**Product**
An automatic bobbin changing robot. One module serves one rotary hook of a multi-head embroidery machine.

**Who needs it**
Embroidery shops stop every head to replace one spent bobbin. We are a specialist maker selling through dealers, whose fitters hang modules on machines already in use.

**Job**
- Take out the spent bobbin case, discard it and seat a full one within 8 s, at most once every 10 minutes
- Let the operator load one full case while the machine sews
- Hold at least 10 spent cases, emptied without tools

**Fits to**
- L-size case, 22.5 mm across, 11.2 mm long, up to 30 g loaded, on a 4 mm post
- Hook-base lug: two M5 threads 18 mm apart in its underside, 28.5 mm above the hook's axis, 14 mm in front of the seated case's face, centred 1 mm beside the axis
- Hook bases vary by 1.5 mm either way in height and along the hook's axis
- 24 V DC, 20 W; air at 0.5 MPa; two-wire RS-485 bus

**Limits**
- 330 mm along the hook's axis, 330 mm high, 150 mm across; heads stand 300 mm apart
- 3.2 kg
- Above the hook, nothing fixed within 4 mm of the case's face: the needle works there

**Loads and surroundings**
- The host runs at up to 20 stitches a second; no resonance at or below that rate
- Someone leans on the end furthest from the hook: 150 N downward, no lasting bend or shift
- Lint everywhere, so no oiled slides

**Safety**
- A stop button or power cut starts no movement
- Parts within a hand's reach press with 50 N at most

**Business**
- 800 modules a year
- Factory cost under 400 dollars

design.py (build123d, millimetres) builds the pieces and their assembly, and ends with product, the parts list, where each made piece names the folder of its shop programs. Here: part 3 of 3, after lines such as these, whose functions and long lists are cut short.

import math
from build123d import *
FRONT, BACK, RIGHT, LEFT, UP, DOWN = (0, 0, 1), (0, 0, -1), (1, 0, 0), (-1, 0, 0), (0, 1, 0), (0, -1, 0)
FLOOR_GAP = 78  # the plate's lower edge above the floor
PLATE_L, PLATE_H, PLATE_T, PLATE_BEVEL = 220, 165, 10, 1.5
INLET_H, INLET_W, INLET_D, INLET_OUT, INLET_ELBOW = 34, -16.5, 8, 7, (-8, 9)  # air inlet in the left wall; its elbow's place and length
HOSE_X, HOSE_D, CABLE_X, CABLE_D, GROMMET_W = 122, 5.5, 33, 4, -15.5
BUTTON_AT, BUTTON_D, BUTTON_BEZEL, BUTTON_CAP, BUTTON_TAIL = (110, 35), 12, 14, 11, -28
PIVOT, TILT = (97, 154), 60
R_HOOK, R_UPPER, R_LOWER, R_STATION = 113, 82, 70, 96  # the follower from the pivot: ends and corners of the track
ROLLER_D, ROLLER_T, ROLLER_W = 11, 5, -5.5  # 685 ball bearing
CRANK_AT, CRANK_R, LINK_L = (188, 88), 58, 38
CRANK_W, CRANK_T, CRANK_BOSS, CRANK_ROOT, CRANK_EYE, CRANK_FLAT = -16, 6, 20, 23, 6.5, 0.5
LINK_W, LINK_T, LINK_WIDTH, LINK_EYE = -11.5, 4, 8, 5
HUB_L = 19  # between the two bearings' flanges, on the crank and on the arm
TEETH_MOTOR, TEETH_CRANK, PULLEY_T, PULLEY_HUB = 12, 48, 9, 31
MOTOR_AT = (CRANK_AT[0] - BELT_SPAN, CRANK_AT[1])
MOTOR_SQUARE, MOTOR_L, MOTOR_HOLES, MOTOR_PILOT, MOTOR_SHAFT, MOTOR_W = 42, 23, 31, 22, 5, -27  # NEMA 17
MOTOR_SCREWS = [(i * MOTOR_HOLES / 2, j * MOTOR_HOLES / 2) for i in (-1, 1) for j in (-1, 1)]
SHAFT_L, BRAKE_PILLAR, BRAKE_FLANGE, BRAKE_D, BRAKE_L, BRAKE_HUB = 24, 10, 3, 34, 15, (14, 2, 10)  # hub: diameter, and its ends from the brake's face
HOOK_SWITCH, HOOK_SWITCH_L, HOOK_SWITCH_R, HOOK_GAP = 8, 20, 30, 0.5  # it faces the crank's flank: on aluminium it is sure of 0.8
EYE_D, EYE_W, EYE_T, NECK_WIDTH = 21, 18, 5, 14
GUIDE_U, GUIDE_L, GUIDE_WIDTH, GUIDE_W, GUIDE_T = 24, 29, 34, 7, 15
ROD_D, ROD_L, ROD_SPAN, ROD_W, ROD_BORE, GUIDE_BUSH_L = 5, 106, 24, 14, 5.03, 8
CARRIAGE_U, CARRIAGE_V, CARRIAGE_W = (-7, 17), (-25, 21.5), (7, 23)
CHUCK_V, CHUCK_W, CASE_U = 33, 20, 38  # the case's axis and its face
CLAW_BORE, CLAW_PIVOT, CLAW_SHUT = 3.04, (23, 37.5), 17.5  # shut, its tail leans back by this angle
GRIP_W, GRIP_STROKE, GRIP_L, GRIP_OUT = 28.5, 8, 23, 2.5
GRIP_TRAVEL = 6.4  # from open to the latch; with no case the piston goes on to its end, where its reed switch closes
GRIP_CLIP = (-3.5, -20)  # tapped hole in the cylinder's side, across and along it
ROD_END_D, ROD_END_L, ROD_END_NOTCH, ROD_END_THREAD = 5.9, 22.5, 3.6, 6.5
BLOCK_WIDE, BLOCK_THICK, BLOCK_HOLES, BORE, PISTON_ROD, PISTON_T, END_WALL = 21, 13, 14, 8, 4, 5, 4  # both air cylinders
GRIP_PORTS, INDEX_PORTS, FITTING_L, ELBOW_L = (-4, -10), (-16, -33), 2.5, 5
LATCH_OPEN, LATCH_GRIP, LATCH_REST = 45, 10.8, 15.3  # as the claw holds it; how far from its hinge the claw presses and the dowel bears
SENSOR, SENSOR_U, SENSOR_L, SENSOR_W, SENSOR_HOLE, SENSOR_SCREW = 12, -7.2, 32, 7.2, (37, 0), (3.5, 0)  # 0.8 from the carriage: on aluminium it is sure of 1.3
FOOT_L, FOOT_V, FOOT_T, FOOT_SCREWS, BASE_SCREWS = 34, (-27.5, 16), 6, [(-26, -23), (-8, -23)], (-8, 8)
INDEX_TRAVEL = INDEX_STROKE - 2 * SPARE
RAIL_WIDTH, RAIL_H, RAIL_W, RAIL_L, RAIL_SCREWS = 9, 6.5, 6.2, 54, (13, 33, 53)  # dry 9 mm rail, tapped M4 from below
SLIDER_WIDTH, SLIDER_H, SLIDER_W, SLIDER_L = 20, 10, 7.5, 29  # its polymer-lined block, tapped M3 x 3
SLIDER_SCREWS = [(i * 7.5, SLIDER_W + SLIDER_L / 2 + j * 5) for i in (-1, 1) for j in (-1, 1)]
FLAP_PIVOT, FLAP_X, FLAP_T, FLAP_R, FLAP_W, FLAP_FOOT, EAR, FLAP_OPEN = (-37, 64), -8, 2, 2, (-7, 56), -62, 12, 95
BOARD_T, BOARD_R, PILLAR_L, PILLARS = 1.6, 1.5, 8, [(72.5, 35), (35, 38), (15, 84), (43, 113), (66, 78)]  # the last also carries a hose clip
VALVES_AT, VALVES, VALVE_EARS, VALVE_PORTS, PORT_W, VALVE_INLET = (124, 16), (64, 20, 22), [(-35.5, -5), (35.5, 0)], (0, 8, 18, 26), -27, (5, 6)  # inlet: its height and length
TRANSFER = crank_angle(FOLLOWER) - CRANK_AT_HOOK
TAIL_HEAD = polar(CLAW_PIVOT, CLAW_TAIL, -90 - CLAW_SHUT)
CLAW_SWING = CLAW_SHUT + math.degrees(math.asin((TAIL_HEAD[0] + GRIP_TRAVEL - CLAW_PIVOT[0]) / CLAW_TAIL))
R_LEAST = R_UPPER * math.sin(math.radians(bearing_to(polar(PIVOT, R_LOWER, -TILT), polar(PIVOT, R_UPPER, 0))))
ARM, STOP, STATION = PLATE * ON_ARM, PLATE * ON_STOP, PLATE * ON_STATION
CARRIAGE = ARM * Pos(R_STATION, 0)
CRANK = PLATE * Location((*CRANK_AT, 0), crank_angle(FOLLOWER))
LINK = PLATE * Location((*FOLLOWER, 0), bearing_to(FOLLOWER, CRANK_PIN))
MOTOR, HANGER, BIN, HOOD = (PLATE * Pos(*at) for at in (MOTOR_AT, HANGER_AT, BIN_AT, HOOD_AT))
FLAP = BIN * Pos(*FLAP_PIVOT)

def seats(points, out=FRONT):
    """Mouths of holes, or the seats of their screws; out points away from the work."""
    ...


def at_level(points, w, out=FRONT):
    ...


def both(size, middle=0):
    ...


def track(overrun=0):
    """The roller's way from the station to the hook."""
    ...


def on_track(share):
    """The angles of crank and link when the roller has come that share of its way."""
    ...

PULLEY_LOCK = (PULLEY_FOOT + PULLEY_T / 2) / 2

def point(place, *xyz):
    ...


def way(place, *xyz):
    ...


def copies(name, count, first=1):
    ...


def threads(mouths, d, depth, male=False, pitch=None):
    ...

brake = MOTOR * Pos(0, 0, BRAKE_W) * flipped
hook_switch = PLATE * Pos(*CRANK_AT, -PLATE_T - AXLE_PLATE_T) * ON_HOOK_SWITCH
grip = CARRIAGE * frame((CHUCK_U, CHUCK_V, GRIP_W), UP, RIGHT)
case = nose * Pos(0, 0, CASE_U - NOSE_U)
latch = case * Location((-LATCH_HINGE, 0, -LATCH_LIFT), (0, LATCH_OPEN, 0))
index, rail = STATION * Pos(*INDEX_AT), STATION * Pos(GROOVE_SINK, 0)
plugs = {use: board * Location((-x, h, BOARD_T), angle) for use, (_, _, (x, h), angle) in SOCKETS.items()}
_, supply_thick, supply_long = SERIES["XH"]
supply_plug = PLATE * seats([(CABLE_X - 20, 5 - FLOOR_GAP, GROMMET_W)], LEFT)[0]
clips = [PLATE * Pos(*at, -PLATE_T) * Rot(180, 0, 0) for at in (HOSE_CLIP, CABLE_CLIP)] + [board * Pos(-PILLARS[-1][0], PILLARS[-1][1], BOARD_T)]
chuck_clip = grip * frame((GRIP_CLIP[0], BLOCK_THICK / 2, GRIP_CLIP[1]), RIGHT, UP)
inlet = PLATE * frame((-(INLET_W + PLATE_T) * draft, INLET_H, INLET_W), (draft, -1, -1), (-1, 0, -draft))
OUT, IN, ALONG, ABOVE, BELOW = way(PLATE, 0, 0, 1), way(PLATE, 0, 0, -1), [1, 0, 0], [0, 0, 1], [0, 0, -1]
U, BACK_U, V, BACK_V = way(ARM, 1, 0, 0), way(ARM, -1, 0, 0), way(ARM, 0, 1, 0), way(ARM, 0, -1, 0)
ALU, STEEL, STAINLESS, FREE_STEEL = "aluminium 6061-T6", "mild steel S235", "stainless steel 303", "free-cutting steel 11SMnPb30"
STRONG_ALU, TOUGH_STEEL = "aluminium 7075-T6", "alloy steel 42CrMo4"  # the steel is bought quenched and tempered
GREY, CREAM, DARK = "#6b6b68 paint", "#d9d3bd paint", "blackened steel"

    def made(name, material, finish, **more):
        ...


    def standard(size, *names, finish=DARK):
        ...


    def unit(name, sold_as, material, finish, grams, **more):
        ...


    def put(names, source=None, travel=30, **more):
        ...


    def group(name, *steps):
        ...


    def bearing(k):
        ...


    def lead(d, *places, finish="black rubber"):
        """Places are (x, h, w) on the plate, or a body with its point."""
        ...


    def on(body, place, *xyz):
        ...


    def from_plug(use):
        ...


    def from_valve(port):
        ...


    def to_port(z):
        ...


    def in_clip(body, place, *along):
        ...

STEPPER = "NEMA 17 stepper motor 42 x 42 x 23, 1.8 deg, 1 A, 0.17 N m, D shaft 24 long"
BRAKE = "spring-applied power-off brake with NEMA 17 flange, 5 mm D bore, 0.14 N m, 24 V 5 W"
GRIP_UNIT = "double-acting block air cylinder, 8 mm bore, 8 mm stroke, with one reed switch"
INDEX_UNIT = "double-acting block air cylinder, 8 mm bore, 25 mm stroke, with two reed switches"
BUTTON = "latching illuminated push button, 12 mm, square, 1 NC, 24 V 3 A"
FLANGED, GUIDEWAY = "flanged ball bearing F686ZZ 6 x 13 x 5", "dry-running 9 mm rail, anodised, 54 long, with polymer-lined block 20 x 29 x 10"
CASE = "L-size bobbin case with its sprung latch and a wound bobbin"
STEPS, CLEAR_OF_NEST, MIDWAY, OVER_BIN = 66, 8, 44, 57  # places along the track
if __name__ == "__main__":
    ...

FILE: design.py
    STEP = track().length / STEPS
    HEADERS = [f"{name} plug-1" for name in ("Six-way", "Five-way", "Four-way", "Three-way", "Two-way", "Hook switch", "Home switch", "Shuttle reed", "Grip reed")]
    BUNDLE = (115, 45, -26)  # where the chuck's tubes and lead enter their spiral wrap

    def travel(first, last, seconds, empty=False):
        """Empty: the case stays on the hook's post."""
        steps = range(first + 1, last + 1) if last > first else range(first - 1, last - 1, -1)
        return [{"move": on_track(k / STEPS) | ({"case": round((STEPS - k) * STEP, 2)} if empty else {}), "seconds": round(seconds / len(steps), 3), "steady": True} for k in steps]

    product = {
        "name": "Automatic bobbin changing robot",
        "yearly": 800,
        "part_of": "multi-head embroidery machine",
        "stands": False,
        "mounted": ["Hanger bar-1", *copies("Mounting screw", 2)],
        "pieces": {
            **made("Main plate", ALU, GREY), **made("Cover", "ABS", "#ecece8 plastic"), **made("Name plate", "acrylic", "#74747a plastic"),
            **made("Lamp hood", ALU, GREY), **made("Light pipe", "acrylic", "#8fa0ff plastic"),
            **made("Hanger foot", STRONG_ALU, "aluminium"), **made("Hanger neck", "cast steel", "nickel"), **made("Hanger bar", TOUGH_STEEL, "nickel"),
            **made("Axle plate", STEEL, "zinc steel"), **made("Crank axle", STAINLESS, "stainless steel"), **made("Crank", ALU, "aluminium"),
            **made("Link", STEEL, DARK), **made("Follower pin", STAINLESS, "stainless steel"), **made("Roller spacer", STAINLESS, "stainless steel"),
            **made("Motor bracket", "steel DC01", "zinc steel"),
            **made("Pivot post", TOUGH_STEEL, "nickel"), **made("Pivot hub", "brass C360", "brass"), **made("Pivot cap", "brass C360", "brass"),
            **made("Swing arm", ALU, "aluminium"),
            **made("Guide block", "brass C360", "brass"), **made("Hand hook", "stainless steel 304", "stainless steel"),
            **made("Carriage", ALU, "nickel"), **made("Chuck body", ALU, "#2c2e30 paint"), **made("Chuck nose", STAINLESS, "chrome"),
            **made("Claw", "stainless steel 420", "chrome"), **made("Rod end", STAINLESS, "stainless steel", threads=threads(at_level([(0, 0)], 0, BACK), 3, ROD_END_THREAD)),
            **made("Stop block", ALU, "black paint"), **made("Sensor cap", "stainless steel 304", "stainless steel"),
            **made("Station foot", ALU, "nickel"), **made("Station base", ALU, "nickel"), **made("End stop", ALU, "nickel"), **made("Shuttle", ALU, "nickel"),
            **made("Nest", STAINLESS, "chrome"), **made("Case post", FREE_STEEL, DARK),
            **made("Bin", "aluminium 5052-H32", CREAM), **made("Bin bracket", STEEL, CREAM), **made("Chute", "PC", "clear"), **made("Flap", "acrylic", "clear"),
            **made("Hinge pin", STAINLESS, "stainless steel"), **made("Strike", "steel DC01", "zinc steel"), **made("Head board", "FR4", "green plastic"),
            # Thread lock goes on the hanger, neck, bar, mounting, end, follower, piston, brake, bracket, switch and set screws, on the brake pillars and into the rod end.
            **standard("ISO4762 M2x6", "Nose screw"), **standard("ISO4762 M2x10", "Hook switch screw"),
            **standard("ISO4762 M3x6", "Follower screw", "Nest screw", "Chuck clip screw"),
            **standard("ISO4762 M3x8", "Bracket screw", "Index cylinder screw", "End stop screw", "Valve screw", "Clip screw"),
            **standard("ISO4762 M3x12", "Hood screw", "Chuck screw", "Base screw"),
            **standard("ISO4762 M3x16", "Guide lock screw", "Home switch screw"), **standard("ISO7380 M3x20", "Shuttle screw"),
            **standard("ISO4762 M3x30", "Stop block screw", "Piston screw", "Grip cylinder screw"), **standard("ISO4762 M4x10", "Axle plate screw", "Rail screw", "Bin bracket screw"),
            **standard("ISO4762 M4x12", "Cover screw", "Hanger screw", "Bar screw", "Station screw"), **standard("ISO10642 M4x16", "Neck screw"),
            **standard("ISO4762 M5x16", "Post screw", "Guide screw"),
            "Mounting screw": {"bought": "ISO4762 M5x12", "finish": DARK, "hosted": True},
            **standard("ISO7380 M3x6", "End screw", "Board screw", "Bin screw", finish="stainless steel"), **standard("ISO7380 M3x8", "Brake screw", finish="stainless steel"),
            **standard("ISO7380 M3x10", "Chute screw", finish="stainless steel"), **standard("ISO10511 M3", "Chute nut", finish="stainless steel"),
            **standard("ISO4026 M3x6", "Rod set screw"), **standard("ISO4026 M4x6", "Pulley set screw"),
            **standard("ISO4017 M4x12", "Stop bolt", finish="zinc steel"), **standard("ISO4035 M4", "Stop bolt nut", finish="zinc steel"),
            **standard("ISO7089 M3", "End washer", "Bracket washer", finish="stainless steel"), **standard("ISO7089 M4", "Hanger washer"), **standard("ISO7089 M5", "Mounting washer"),
            **unit("Wave washer", "bearing preload wave washer 6.1 x 8.2, 1.0 high when free, 15 N at 0.5", "spring steel", "steel", 0.03, flexible=True),  # drawn flat
            **unit("Axle washer", "large washer ISO 7093, 3.2 x 9 x 0.8", "steel", "zinc steel", 0.35), **unit("Thrust washer", "plain thrust washer 6.2 x 11 x 1", "acetal (POM)", "black plastic", 0.1),
            **standard("DIN6799 3.2", "Hinge clip"), **standard("INSERT M4x8", "Cover insert", finish="brass"),
            **standard("ISO2338 5x10", "Crank pin", finish="steel"), **standard("ISO2338 3x20", "Chuck dowel", finish="steel"),
            **standard("ISO2338 3x10", "Carriage dowel", "Stop block dowel", "Station dowel", "Base dowel", finish="steel"),
            **standard("BEARING 685", "Roller inner ring", "Cam roller", finish="steel"),
            **unit("Bearing inner ring", FLANGED, "bearing steel", "steel", 1), **unit("Bearing outer ring", FLANGED, "bearing steel", "steel", 2),
            **unit("Link bush", "dry-running polymer bush 5 x 7 x 4, bore E10 in an H7 seat", "acetal (POM)", "#3c3c3c plastic", 0.1),
            **unit("Guide bush", "dry-running polymer bush 5 x 7 x 8, bore E10 in an H7 seat", "acetal (POM)", "#3c3c3c plastic", 0.2),
            **unit("Carriage bush", "sintered bronze bush 5 x 8 x 16", "sintered bronze", "bronze", 3.5),
            **unit("Guide rod", "hardened and ground shaft 5 h6 x 106", "hardened shaft steel", "chrome", 16),
            **unit("Motor", STEPPER, "steel", "black paint", 135, threads=threads(at_level(MOTOR_SCREWS, 0), 3, 4.5)), **unit("Motor shaft", STEPPER, "steel", "steel", 7),
            **unit("Brake", BRAKE, "steel", "zinc steel", 90), **unit("Brake hub", BRAKE, "steel", "steel", 8),
            **unit("Motor pulley", "HTD 3M pulley, 12 teeth, 5 mm D bore", ALU, "aluminium", 2),

            **unit("Crank pulley", "HTD 3M pulley, 48 teeth, 20 mm bore", ALU, "aluminium", 41, threads=threads(seats([(-PULLEY_HUB / 2, 0, PULLEY_LOCK)], LEFT), 4, 5.5)),
            **unit("Belt", "toothed belt HTD 267-3M-6, 3 mm pitch", "rubber CR", "black rubber", 4),
            **unit("Grip cylinder", GRIP_UNIT, ALU, "#e4e2da paint", 15, threads=threads(seats([(GRIP_CLIP[0], BLOCK_THICK / 2, GRIP_CLIP[1])], UP), 3, 5)),
            **unit("Grip piston", GRIP_UNIT, "stainless steel", "steel", 3, threads=threads(at_level([(0, 0)], GRIP_OUT + 5), 3, 5, True)),
            **unit("Index cylinder", INDEX_UNIT, ALU, "#e4e2da paint", 24, threads=threads(at_level([(x, 0) for x in both(BLOCK_HOLES)], 0), 3, 7)),
            **unit("Index piston", INDEX_UNIT, "stainless steel", "steel", 5, threads=threads(at_level([(0, 0)], FOOT_T), 3, 7)),
            **unit("Rail", GUIDEWAY, ALU, "aluminium", 7.5, threads=threads(seats([(0, 0, w) for w in RAIL_SCREWS], RIGHT), 4, RAIL_H)),
            **unit("Rail block", GUIDEWAY, ALU, "aluminium", 9, threads=threads(seats([(-SLIDER_H, v, w) for v, w in SLIDER_SCREWS], LEFT), 3, 3)),
            **unit("Home switch", "inductive proximity switch 12 x 12 x 32, NPN, 4 mm, 24 V", "PBT", "black plastic", 10),
            **unit("Hook switch", "inductive proximity switch 8 x 8 x 20, NPN, 2.5 mm, 24 V", "brass", "nickel", 6),
            **unit("Valve manifold", "manifold with a 5/2 double-solenoid valve and a 5/3 exhaust-centre valve, 24 V 0.5 W a coil, throttled and silenced exhausts, 4 mm inlet", ALU, "#c8cacc paint", 90),
            **unit("Air inlet", "push-in bulkhead elbow for 4 mm tube, M8 x 0.75", "brass", "nickel", 6, threads=threads(at_level([(0, 0)], INLET_OUT - 2), INLET_D, INLET_OUT, True, 0.75)),
            **unit("Air inlet nut", "panel nut M8 x 0.75", "brass", "nickel", 0.6, threads=threads(at_level([(0, 0)], 2), INLET_D, 2, pitch=0.75)),
            **unit("Stop button", BUTTON, "PC", "black plastic", 5, threads=threads(at_level([(0, 0)], 0), BUTTON_D, 16, True, 0.75)),
            **unit("Stop button cap", BUTTON, "PC", "#e0202c plastic", 0.5),
            **unit("Stop button nut", "panel nut M12 x 0.75", "brass", "nickel", 1.5, threads=threads(at_level([(0, 0)], 2.5), BUTTON_D, 2.5, pitch=0.75)),
            **unit("Key", "tactile switch 6 x 6 with long stem and cap", "PA6", "black plastic", 0.6),
            **unit("Board pillar", "hexagon pillar M3 x 8, male and female", "brass", "brass", 1.5, threads=threads(at_level([(0, 0)], 0), 3, 6, True) + threads(at_level([(0, 0)], PILLAR_L), 3, 6)),
            **unit("Brake pillar", "hexagon pillar M3 x 10, male and female", "steel", "zinc steel", 1.6, threads=threads(at_level([(0, 0)], 0), 3, 6, True) + threads(at_level([(0, 0)], BRAKE_PILLAR), 3, 6)),
            **unit("Six-way plug", "JST XH header and plug, 6 ways, 3 A", "PA6", "white plastic", 1.1),
            **unit("Five-way plug", "JST XH side-entry header and plug, 5 ways, 3 A", "PA6", "white plastic", 1),
            **unit("Four-way plug", "JST XH header and plug, 4 ways, 3 A", "PA6", "white plastic", 0.8),
            **unit("Three-way plug", "JST XH header and plug, 3 ways, 3 A", "PA6", "white plastic", 0.6),
            **unit("Two-way plug", "JST XH header and plug, 2 ways, 3 A", "PA6", "white plastic", 0.5),
            **unit("Hook switch plug", "JST PH header and plug, 3 ways, 2 A", "PA6", "white plastic", 0.3),
            **unit("Home switch plug", "JST ZH header and plug, 3 ways, 1 A", "PA6", "white plastic", 0.2),
            **unit("Shuttle reed plug", "JST ZH header and plug, 4 ways, 1 A", "PA6", "white plastic", 0.2),
            **unit("Grip reed plug", "JST ZH header and plug, 2 ways, 1 A", "PA6", "white plastic", 0.1),
            **unit("Supply plug", "moulded M8 plug, 4 poles, 3 A", "TPU", "black plastic", 6),
            **unit("Hose grommet", "split grommet 5.5 x 8", "rubber EPDM", "black rubber", 0.3), **unit("Cable grommet", "split grommet 4 x 6.5", "rubber EPDM", "black rubber", 0.2),
            **unit("Hose clip", "cable clamp 5.5 mm", "PA6", "black plastic", 0.4), **unit("Cable clip", "cable clamp 4 mm", "PA6", "black plastic", 0.3),
            **unit("Magnetic catch", "self-adhesive magnetic catch 22 x 7.5 x 7, 10 N", "ABS", "black plastic", 3),
            **unit("Bobbin case", CASE, "steel", "chrome", 13.4, prop=True), **unit("Case latch", CASE, "steel", "chrome", 0.6),
        },
        "bodies": {
            "frame": ["Main plate-1"],
            "rotor": ["Motor shaft-1", "Motor pulley-1", "Brake hub-1"],
            "crank": ["Crank-1", "Crank pin-1", "Crank pulley-1", "Pulley set screw-1", *copies("Bearing outer ring", 2, 3)],
            "link": ["Link-1", "Link bush-1", "Follower pin-1", "Thrust washer-1", "Roller inner ring-1", "Roller spacer-1", "End washer-1", "Follower screw-1"],
            "roller": ["Cam roller-1"],
            "arm": ["Swing arm-1", "Pivot hub-1", "Guide block-1", *copies("Guide bush", 4), "Hand hook-1", "Guide screw-1", "Guide lock screw-1", *copies("Bearing outer ring", 2)],
            "carriage": ["Carriage-1", "Carriage bush-1", *copies("Guide rod", 2), *copies("Rod set screw", 2), "Stop bolt-1", "Stop bolt nut-1", "Chuck body-1", *copies("Chuck screw", 2),
                         *copies("Carriage dowel", 2), "Chuck nose-1", *copies("Nose screw", 2), *copies("Chuck dowel", 2), "Grip cylinder-1", *copies("Grip cylinder screw", 2),
                         "Hose clip-3", "Chuck clip screw-1"],
            "case": ["Bobbin case-1"],
            "latch": ["Case latch-1"],
            "piston": ["Grip piston-1", "Rod end-1"],
            "claw": ["Claw-1"],
            "shuttle": ["Shuttle-1", "Rail block-1", "Index piston-1", "Piston screw-1", *copies("Shuttle screw", 4), "Nest-1", "Case post-1", *copies("Nest screw", 2)],
            "flap": ["Flap-1", "Strike-1"],
        },
        "joins": [
            *[[insert, "Cover-1", "press"] for insert in copies("Cover insert", 5)],  # knurled and set hot
            ["Name plate-1", "Main plate-1", "glue"], ["Strike-1", "Flap-1", "glue"], ["Magnetic catch-1", "Bin-1", "glue"],
            ["Crank axle-1", "Axle plate-1", "press"], ["Crank pin-1", "Crank-1", "press"],
            ["Motor pulley-1", "Motor shaft-1", "press"], ["Brake hub-1", "Motor shaft-1", "press"],  # their D bores are tight, but drawn at the shaft's size
            ["Link bush-1", "Link-1", "press"], ["Follower pin-1", "Link-1", "press"], ["Roller inner ring-1", "Follower pin-1", "press"],  # the roller's seat is k5, but drawn at its bore's size
            ["Pivot hub-1", "Swing arm-1", "press"], ["Carriage bush-1", "Carriage-1", "press"],  # the hub closes by 0.014 and is reamed again in the arm
            *[[ring, seat, "press"] for ring, seat in zip(copies("Bearing outer ring", 4), ["Pivot hub-1"] * 2 + ["Crank-1"] * 2)],
            *[[bush, "Guide block-1", "press"] for bush in copies("Guide bush", 4)],
            *[[pin, seat, "press"] for name, seat in (("Chuck dowel", "Chuck body-1"), ("Carriage dowel", "Carriage-1"), ("Station dowel", "Main plate-1"), ("Base dowel", "Station foot-1"))
              for pin in copies(name, 2)],
            ["Case post-1", "Nest-1", "press"], ["Stop block dowel-1", "Main plate-1", "press"],
            *[[part, "Head board-1", "solder"] for part in copies("Key", 5) + HEADERS],
        ],
        "joints": [
            {"name": "transfer", "type": "hinge", "on": "frame", "moves": "crank", "at": point(CRANK, 0, 0, CRANK_W - HUB_L / 2), "axis": IN, "range": [0, round(TRANSFER, 1)]},
            {"name": "motor", "type": "hinge", "on": "frame", "moves": "rotor", "at": point(MOTOR, 0, 0, MOTOR_W), "axis": IN},
            {"name": "link", "type": "hinge", "on": "crank", "moves": "link", "at": point(CRANK, CRANK_R, 0, LINK_W - LINK_T / 2), "axis": OUT, "range": [-0.5, 38]},
            {"name": "roller", "type": "hinge", "on": "link", "moves": "roller", "at": point(LINK, 0, 0, ROLLER_W + ROLLER_T / 2), "axis": OUT},
            {"name": "tilt", "type": "hinge", "on": "frame", "moves": "arm", "at": point(ARM, 0, 0, EYE_W + HUB_L / 2), "axis": OUT, "range": [0, TILT]},
            {"name": "reach", "type": "slide", "on": "arm", "moves": "carriage", "at": point(ARM, GUIDE_U + GUIDE_L / 2, 0, ROD_W), "axis": U, "range": [round(R_LEAST - R_STATION, 1), R_HOOK - R_STATION]},
            {"name": "grip", "type": "slide", "on": "carriage", "moves": "piston", "at": point(grip, 0, 0, 0), "axis": U, "range": [0, GRIP_TRAVEL]},
            {"name": "claw", "type": "hinge", "on": "carriage", "moves": "claw", "at": point(CARRIAGE, CLAW_PIVOT[0], CHUCK_V, CLAW_PIVOT[1]), "axis": BACK_V, "range": [0, round(CLAW_SWING, 1)]},
            {"name": "case", "type": "slide", "on": "carriage", "moves": "case", "at": point(case, 0, 0, 0), "axis": U, "range": [0, round((STEPS - OVER_BIN) * STEP, 1)], "comes_out": True,
             "after": on_track(MIDWAY / STEPS) | {"grip": GRIP_TRAVEL}},  # clear of nest and hook, and with the claw open, it comes out of the nose
            {"name": "latch", "type": "hinge", "on": "case", "moves": "latch", "at": point(latch, 0, 0, 0), "axis": V, "range": [0, LATCH_OPEN]},
            {"name": "index", "type": "slide", "on": "frame", "moves": "shuttle", "at": point(rail, -RAIL_H, 0, SLIDER_W + SLIDER_L / 2), "axis": OUT, "range": [0, INDEX_TRAVEL], "after": on_track(CLEAR_OF_NEST / STEPS)},
            {"name": "flap", "type": "hinge", "on": "frame", "moves": "flap", "at": point(FLAP, 0, 0, sum(FLAP_W) / 2), "axis": IN, "range": [0, FLAP_OPEN],
             "holds_by": "hand"},  # a hand holds it open; shut, the magnetic catch holds it
        ],
        "stops": [
            {"joint": "transfer", "at": 0, "between": ["Stop bolt-1", "Stop block-1"]},
            {"joint": "index", "at": 0, "between": ["Shuttle-1", "Station foot-1"]}, {"joint": "index", "at": INDEX_TRAVEL, "between": ["Rail block-1", "End stop-1"]},
            {"joint": "grip", "at": 0, "between": ["Claw-1", "Case latch-1"]}, {"joint": "grip", "at": GRIP_TRAVEL, "between": ["Grip piston-1", "Grip cylinder-1"]},
            {"joint": "flap", "at": 0, "between": ["Strike-1", "Magnetic catch-1"]}, {"joint": "flap", "at": FLAP_OPEN, "between": ["Flap-1", "Main plate-1"]},
        ],
        "couples": [{"follows": "motor", "drive": "transfer", "between": ["Motor pulley-1", "Crank pulley-1"], "belt": "Belt-1"}],
        "followers": [
            {"joint": "link", "between": ["Cam roller-1", "Main plate-1"], "pushed": True},  # the groove steers the roller by both its flanks
            {"joint": "latch", "between": ["Case latch-1", "Claw-1"], "toward": 1},  # the case's own spring shuts it
        ],
        "loops": [
            {"between": ["link", "carriage"], "at": point(LINK, 0, 0, sum(CARRIAGE_W) / 2), "axis": OUT},
            {"between": ["piston", "claw"], "type": "slot", "along": OUT, "at": point(CARRIAGE, TAIL_HEAD[0], CHUCK_V, TAIL_HEAD[1]), "axis": V},
        ],
        "drives": [
            {"joint": "transfer", "by": ["Motor-1", "Motor shaft-1"], "rated": 0.45, "peak": 0.65, "speed": 280, "brake": True},
            {"joint": "grip", "by": ["Grip cylinder-1", "Grip piston-1"], "rated": 16, "peak": 18.5, "speed": 50},
            {"joint": "index", "by": ["Index cylinder-1", "Index piston-1"], "rated": 16, "peak": 18.5, "speed": 100},
        ],
        "tools": [{"on": "Chuck nose-1", "at": point(case, 0, 0, 0), "payload_kg": 0.03}],
        # Rails, all on the head board:
        #   24 V, 1 A from the host through the supply cable, behind a fuse, a reverse diode and a surge diode;
        #   24 V drives, from that rail through the stop button's NC contact (button lead), so that the button cuts motor, brake and valves;
        #   5 V, 0.5 A from a step-down module, for the controller, the RS-485 link to the host, the keys and the lamp.
        # The heads share one bus: a switch on the board sets each one's address, and the terminator of the last.
        # Stepper: A4988 driver, 1 A a phase, motor lead. It creeps the last millimetre on to either stop, and is off while the brake holds.
        # Brake: a MOSFET and flyback diode, 210 mA, brake lead. Through the belt it holds 0.56 N m; the carriage's weight asks 0.17.
        # The valves' four coils: a MOSFET and flyback diode each, 21 mA, valve lead.
        # Controller inputs: home switch (home lead), hook switch (hook lead), the shuttle's two reed switches (reed lead), the grip's reed switch (grip lead).
        # The claw is shut after each pick and each release, and its reed switch tells whether it holds a latch; the hook switch tells that the case is home.
        # Air at 0.5 MPa comes from the inlet to the manifold; two tubes go to each cylinder, the chuck's with the grip lead in spiral wrap.
        # Without current nothing moves: the brake holds the carriage, the claw's valve stays as it is, and the shuttle's valve vents both sides.
        "cables": [
            lead(CABLE_D, on("frame", supply_plug, 0, 0, 0), (CABLE_X - 6, 11 - FLOOR_GAP, GROMMET_W), (CABLE_X, 25 - FLOOR_GAP, GROMMET_W), (CABLE_X, -25, GROMMET_W), (CABLE_X, -4, GROMMET_W),
                 (CABLE_X, 4, GROMMET_W), (CABLE_X, 12, GROMMET_W), (27, 25, -20), on("frame", plugs["supply"], 0, -supply_long / 2, supply_thick / 2)),
            lead(1.5, *from_plug("motor"), (64, 111, -37), (67, 110, -36), (77, 103, -27), (78, 101, -22), (MOTOR_AT[0] - MOTOR_SQUARE / 2, 100, -19)),
            lead(1.5, *from_plug("brake"), (66, 100, -34), (76, 91, -38), (79, 88, -44), (82, 88, -46), on("frame", brake, BRAKE_D / 2, 0, BRAKE_L / 2)),
            lead(2, *from_plug("valve"), (67, 60, -36), (83, 45, -34), (93, 35, -29), (96, VALVES_AT[1] + VALVES[1] / 2, PORT_W)),
            lead(1.5, *from_plug("button"), (67, 42, -38), (81, 38, -37), (104, 35, -36), (*BUTTON_AT, BUTTON_TAIL - 2), (*BUTTON_AT, BUTTON_TAIL)),
            lead(2, *from_plug("home"), (27, 102, -36), (45, 80, -37), (78, 58, -38), (120, 47, -37), (150, 30, -36.5), (165, 17, -32),
                 *[on("frame", STOP, *SENSOR_HOLE, w) for w in (-20, -10, 1)], on("frame", STOP, SENSOR_U + SENSOR_L + 7, 0, 10.5), on("frame", STOP, SENSOR_U + SENSOR_L, 0, SENSOR_W + SENSOR / 2)),
            lead(1.5, *from_plug("hook"), (38, 115, -35), (65, 119, -36), (105, 133, -33), (150, 137, -35), (196, 133, -35), (212, 127, -29),
                 *[on("frame", hook_switch, CRANK_EYE + HOOK_GAP + HOOK_SWITCH_L + gap, HOOK_SWITCH_R, -HOOK_SWITCH / 2 - gap / 2) for gap in (5, 0)]),
            lead(1.5, *from_plug("reed"), (36, 98, -34), (56, 76, -35), (84, 58, -34), (125, 53, -35), (165, 42, -36), on("frame", index, -3, -BLOCK_THICK, -30), on("frame", index, 0, -BLOCK_THICK / 2, -22)),
            lead(1.5, *from_plug("grip"), (26, 97, -34), (45, 71, -34), (51, 60, -34), (92, 51, -32), (109, 52, -33), (113, 50, -32), BUNDLE),
            lead(4, *[on("frame", inlet, INLET_ELBOW[1] + gap, 0, INLET_ELBOW[0]) for gap in (-5, 3)], (13, 19, -30), (25, 15, -33), (50, 15, -32),
                 *[(VALVES_AT[0] - VALVES[0] / 2 - VALVE_INLET[1] - gap, VALVES_AT[1] + VALVE_INLET[0], PORT_W) for gap in (8, 0)], finish="#3a6fd0 plastic"),
            lead(3, *from_valve(3), (157, 42, -28), (174, 48, -33), (188, 53, -27), (191.5, 51, -20), *to_port(INDEX_PORTS[0]), finish="#3a6fd0 plastic"),
            lead(3, *from_valve(2), (150, 48, -28), (168, 57, -31), (185, 56, -33), *to_port(INDEX_PORTS[1]), finish="#3a6fd0 plastic"),
            *[lead(2, *from_valve(k), bend, BUNDLE, finish="black plastic") for k, bend in enumerate([(121.5, 41, -26.5), (127, 42.5, -26.5)])],
            lead(HOSE_D, BUNDLE, (99, 43, -26), (78, 53, -24), *in_clip("frame", clips[2], -13, 0, 28), (77, 116, -25), (90, 124, -23), (101, 125, -21), (115, 131, -18),
                 *in_clip("frame", clips[0], 5, -4), (HOSE_X, PLATE_H, GROMMET_W), (121, 175, -10), (120, 181, 7), (118, 179, 17),
                 on("arm", ARM, 35, 22, 40), *in_clip("carriage", chuck_clip, 5, -2)),  # cut for the station, it bows out in front of the arm elsewhere
            *[lead(2, *in_clip("carriage", chuck_clip, -2), *[on("carriage", grip, -BLOCK_WIDE / 2 - FITTING_L + side, y, z - back) for side, y, back in ((0.5, ELBOW_L + 5, 2), (0, ELBOW_L, 0))],
                   finish="black plastic") for z in GRIP_PORTS],
            lead(1.5, *in_clip("carriage", chuck_clip, -2), on("carriage", grip, -9, 10, -13), on("carriage", grip, -6, BLOCK_THICK / 2, 1 - GRIP_L / 2)),
        ],
        "order": [
            put("Main plate-1"), put("Name plate-1", OUT), put("Light pipe-1", OUT), put("Lamp hood-1", OUT), put(copies("Hood screw", 2), IN),
            put(["Stop button-1", "Stop button cap-1"], OUT, 40), put("Stop button nut-1", IN), put("Pivot post-1", OUT), put("Post screw-1", IN),
            group("nest", put("Nest-1"), put("Case post-1", BACK_U)),
            group("station", put("Station foot-1"), put(copies("Base dowel", 2), U), put("Station base-1", U), put(copies("Base screw", 2), U),
                  put(["Rail-1", "Rail block-1"], BACK_U), put(copies("Rail screw", 3), U)),
            put([*copies("Station dowel", 2), "Stop block dowel-1"], OUT), put("@station", OUT), put(copies("Station screw", 2), OUT), put(["Index cylinder-1", "Index piston-1"], IN), put(copies("Index cylinder screw", 2), OUT),
            put("Shuttle-1", OUT, 80), put(copies("Shuttle screw", 4), BACK_U), put("Piston screw-1", OUT, 60), put("End stop-1", OUT), put(copies("End stop screw", 2), BACK_U),
            put("@nest", BACK_U), put(copies("Nest screw", 2), BACK_U),
            group("flap", put("Flap-1"), put("Strike-1", ALONG)),
            group("bin", put("Bin-1"), put("Bin bracket-1", ALONG, 100), put(copies("Bin screw", 2), [-1, 0, 0]),
                  put("Chute-1", [-1, 0, 0], 50), put("Chute screw-2", IN), put("Chute nut-2", OUT, 15), put("Chute screw-1", IN), put("Chute nut-1", OUT, 15), put("Magnetic catch-1", [-1, 0, 0]), put("@flap", [-1, 0, 0]),
                  put("Hinge pin-1", OUT, 80), put("Hinge clip-1", ALONG, 15), put("Hinge clip-2", [-1, 0, 0], 15)),
            put("@bin", ALONG, 40), put(copies("Bin bracket screw", 2), IN),
            group("axle", put("Axle plate-1"), put("Crank axle-1", OUT, 40), put("Hook switch-1", IN), put(copies("Hook switch screw", 2), IN)),
            put("@axle", IN), put(copies("Axle plate screw", 4), OUT),
            group("link", put("Link-1"), put("Link bush-1", OUT), put("Follower pin-1", IN, 50), put("Thrust washer-1", OUT, 40)), put("@link", IN, 50),
            put(["Roller inner ring-1", "Cam roller-1"], OUT, 40), put("Roller spacer-1", OUT),
            group("crank", put("Crank-1"), put("Crank pin-1", IN), put(bearing(3), OUT), put(bearing(4), IN),
                  put("Crank pulley-1", IN), put("Pulley set screw-1", way(CRANK, -1, 0, 0))),
            put("@crank", IN, 40), put("Wave washer-2", IN), put("Axle washer-1", IN), put("End screw-2", IN),
            group("motor", put("Motor bracket-1"), put(["Motor-1", "Motor shaft-1"], OUT, 40), put(copies("Brake pillar", 4), IN), put("Motor pulley-1", IN)),
            put("@motor", IN, 40), put("Belt-1", in_place="wound"),  # it is slipped over the flanges while the bracket is loose
            put(copies("Bracket washer", 4), IN), put(copies("Bracket screw", 4), IN), put(["Brake-1", "Brake hub-1"], IN), put(copies("Brake screw", 4), IN),
            group("carriage", put("Carriage-1"), put("Carriage bush-1", OUT), put(copies("Guide rod", 2), BACK_U), put(copies("Rod set screw", 2), OUT)),
            group("stop bolt", put("Stop bolt-1"), put("Stop bolt nut-1", BACK_U)),
            group("guide", put("Guide block-1"), put(copies("Guide bush", 2), BACK_U), put(copies("Guide bush", 2, 3), U)),
            group("arm", put("Swing arm-1"), put("Pivot hub-1", OUT), put(bearing(1), IN), put(bearing(2), OUT),
                  put("@guide", IN), put("Hand hook-1", OUT), put(["Guide screw-1", "Guide lock screw-1"], OUT), put("@carriage", U, 50), put("@stop bolt", U)),
            put("@arm", OUT, 50), put("Wave washer-1", OUT), put(["Pivot cap-1", "End washer-1"], OUT), put(["End screw-1", "Follower screw-1"], OUT),
            group("grip", put(["Grip cylinder-1", "Grip piston-1"]), put("Rod end-1", U)),
            group("chuck", put("Chuck body-1"), put("Chuck dowel-2", V), put("Chuck nose-1", U), put(copies("Nose screw", 2), U), put(["Bobbin case-1", "Case latch-1"], U),
                  put("@grip", BACK_U), put(copies("Grip cylinder screw", 2), BACK_U), put("Claw-1", OUT), put("Chuck dowel-1", V), put("Hose clip-3", OUT), put("Chuck clip screw-1", OUT)),
            put("@chuck", path=[[round(14 * c, 3) for c in BACK_U], [60 * c for c in OUT]]), put(copies("Carriage dowel", 2), OUT, 40), put(copies("Chuck screw", 2), OUT, 40),
            put("Stop block-1", OUT), put("Home switch-1", OUT), put("Home switch screw-1", OUT), put("Sensor cap-1", OUT), put(copies("Stop block screw", 2), OUT, 40),
            put("Valve manifold-1", IN), put(copies("Valve screw", 2), IN), put(["Hose clip-1", "Cable clip-1"], IN), put(copies("Clip screw", 2), IN),
            group("board", put("Head board-1"), put(copies("Key", 5), OUT), put(HEADERS, IN)),
            put(copies("Board pillar", 5), IN), put("@board", IN), put(copies("Board screw", 4), IN), put("Hose clip-2", IN), put("Clip screw-3", IN), put("Supply plug-1", OUT),
            put("Hanger foot-1", IN), put(copies("Hanger washer", 3), OUT), put(copies("Hanger screw", 3), OUT),
            group("cover", put("Cover-1"), put(copies("Cover insert", 5), OUT), put(["Hose grommet-1", "Cable grommet-1", "Air inlet-1"], OUT), put("Air inlet nut-1", way(inlet, 0, 0, 1))),
            put("@cover", IN, 50), put(copies("Cover screw", 5), OUT),
            group("hanger", put("Hanger neck-1"), put("Hanger bar-1", ABOVE), put(copies("Bar screw", 2), BELOW)),
            put("@hanger", ABOVE), put(copies("Neck screw", 2), ABOVE), put(copies("Mounting washer", 2), BELOW), put(copies("Mounting screw", 2), BELOW),
        ],
        "show": [
            *travel(0, STEPS, 1.65),  # the full case goes to the empty hook
            {"move": {"grip": GRIP_TRAVEL}, "seconds": 0.3},  # the claw lets go, and the latch catches on the hook's post
            *travel(STEPS, OVER_BIN, 0.3, empty=True),  # the chuck draws back and leaves it there
            {"move": {"index": INDEX_TRAVEL}, "seconds": 0.5},  # while the head sews, the shuttle comes out to be loaded
            {"move": {"index": 0}, "seconds": 0.5},
            *travel(OVER_BIN, STEPS, 0.3, empty=True),  # the bobbin is spent
            {"move": {"grip": 0}, "seconds": 0.3},  # the claw opens its latch
            *travel(STEPS, OVER_BIN, 0.3),
            {"move": {"grip": GRIP_TRAVEL}, "seconds": 0.3},
            {"move": {"flap": FLAP_OPEN / 2}, "seconds": 0.5},  # a hand empties the bin
            {"move": {"flap": 0}, "seconds": 0.5},
        ],
        "spec": {"grams": 2800, "volts": 24, "watts": 20,
                 "flows": [{"of": "air", "bar": 5, "in": point(inlet, 0, 0, INLET_OUT - 1), "out": point(inlet, INLET_ELBOW[1] - 1, 0, INLET_ELBOW[0]), "bore": 2.5}]},
    }
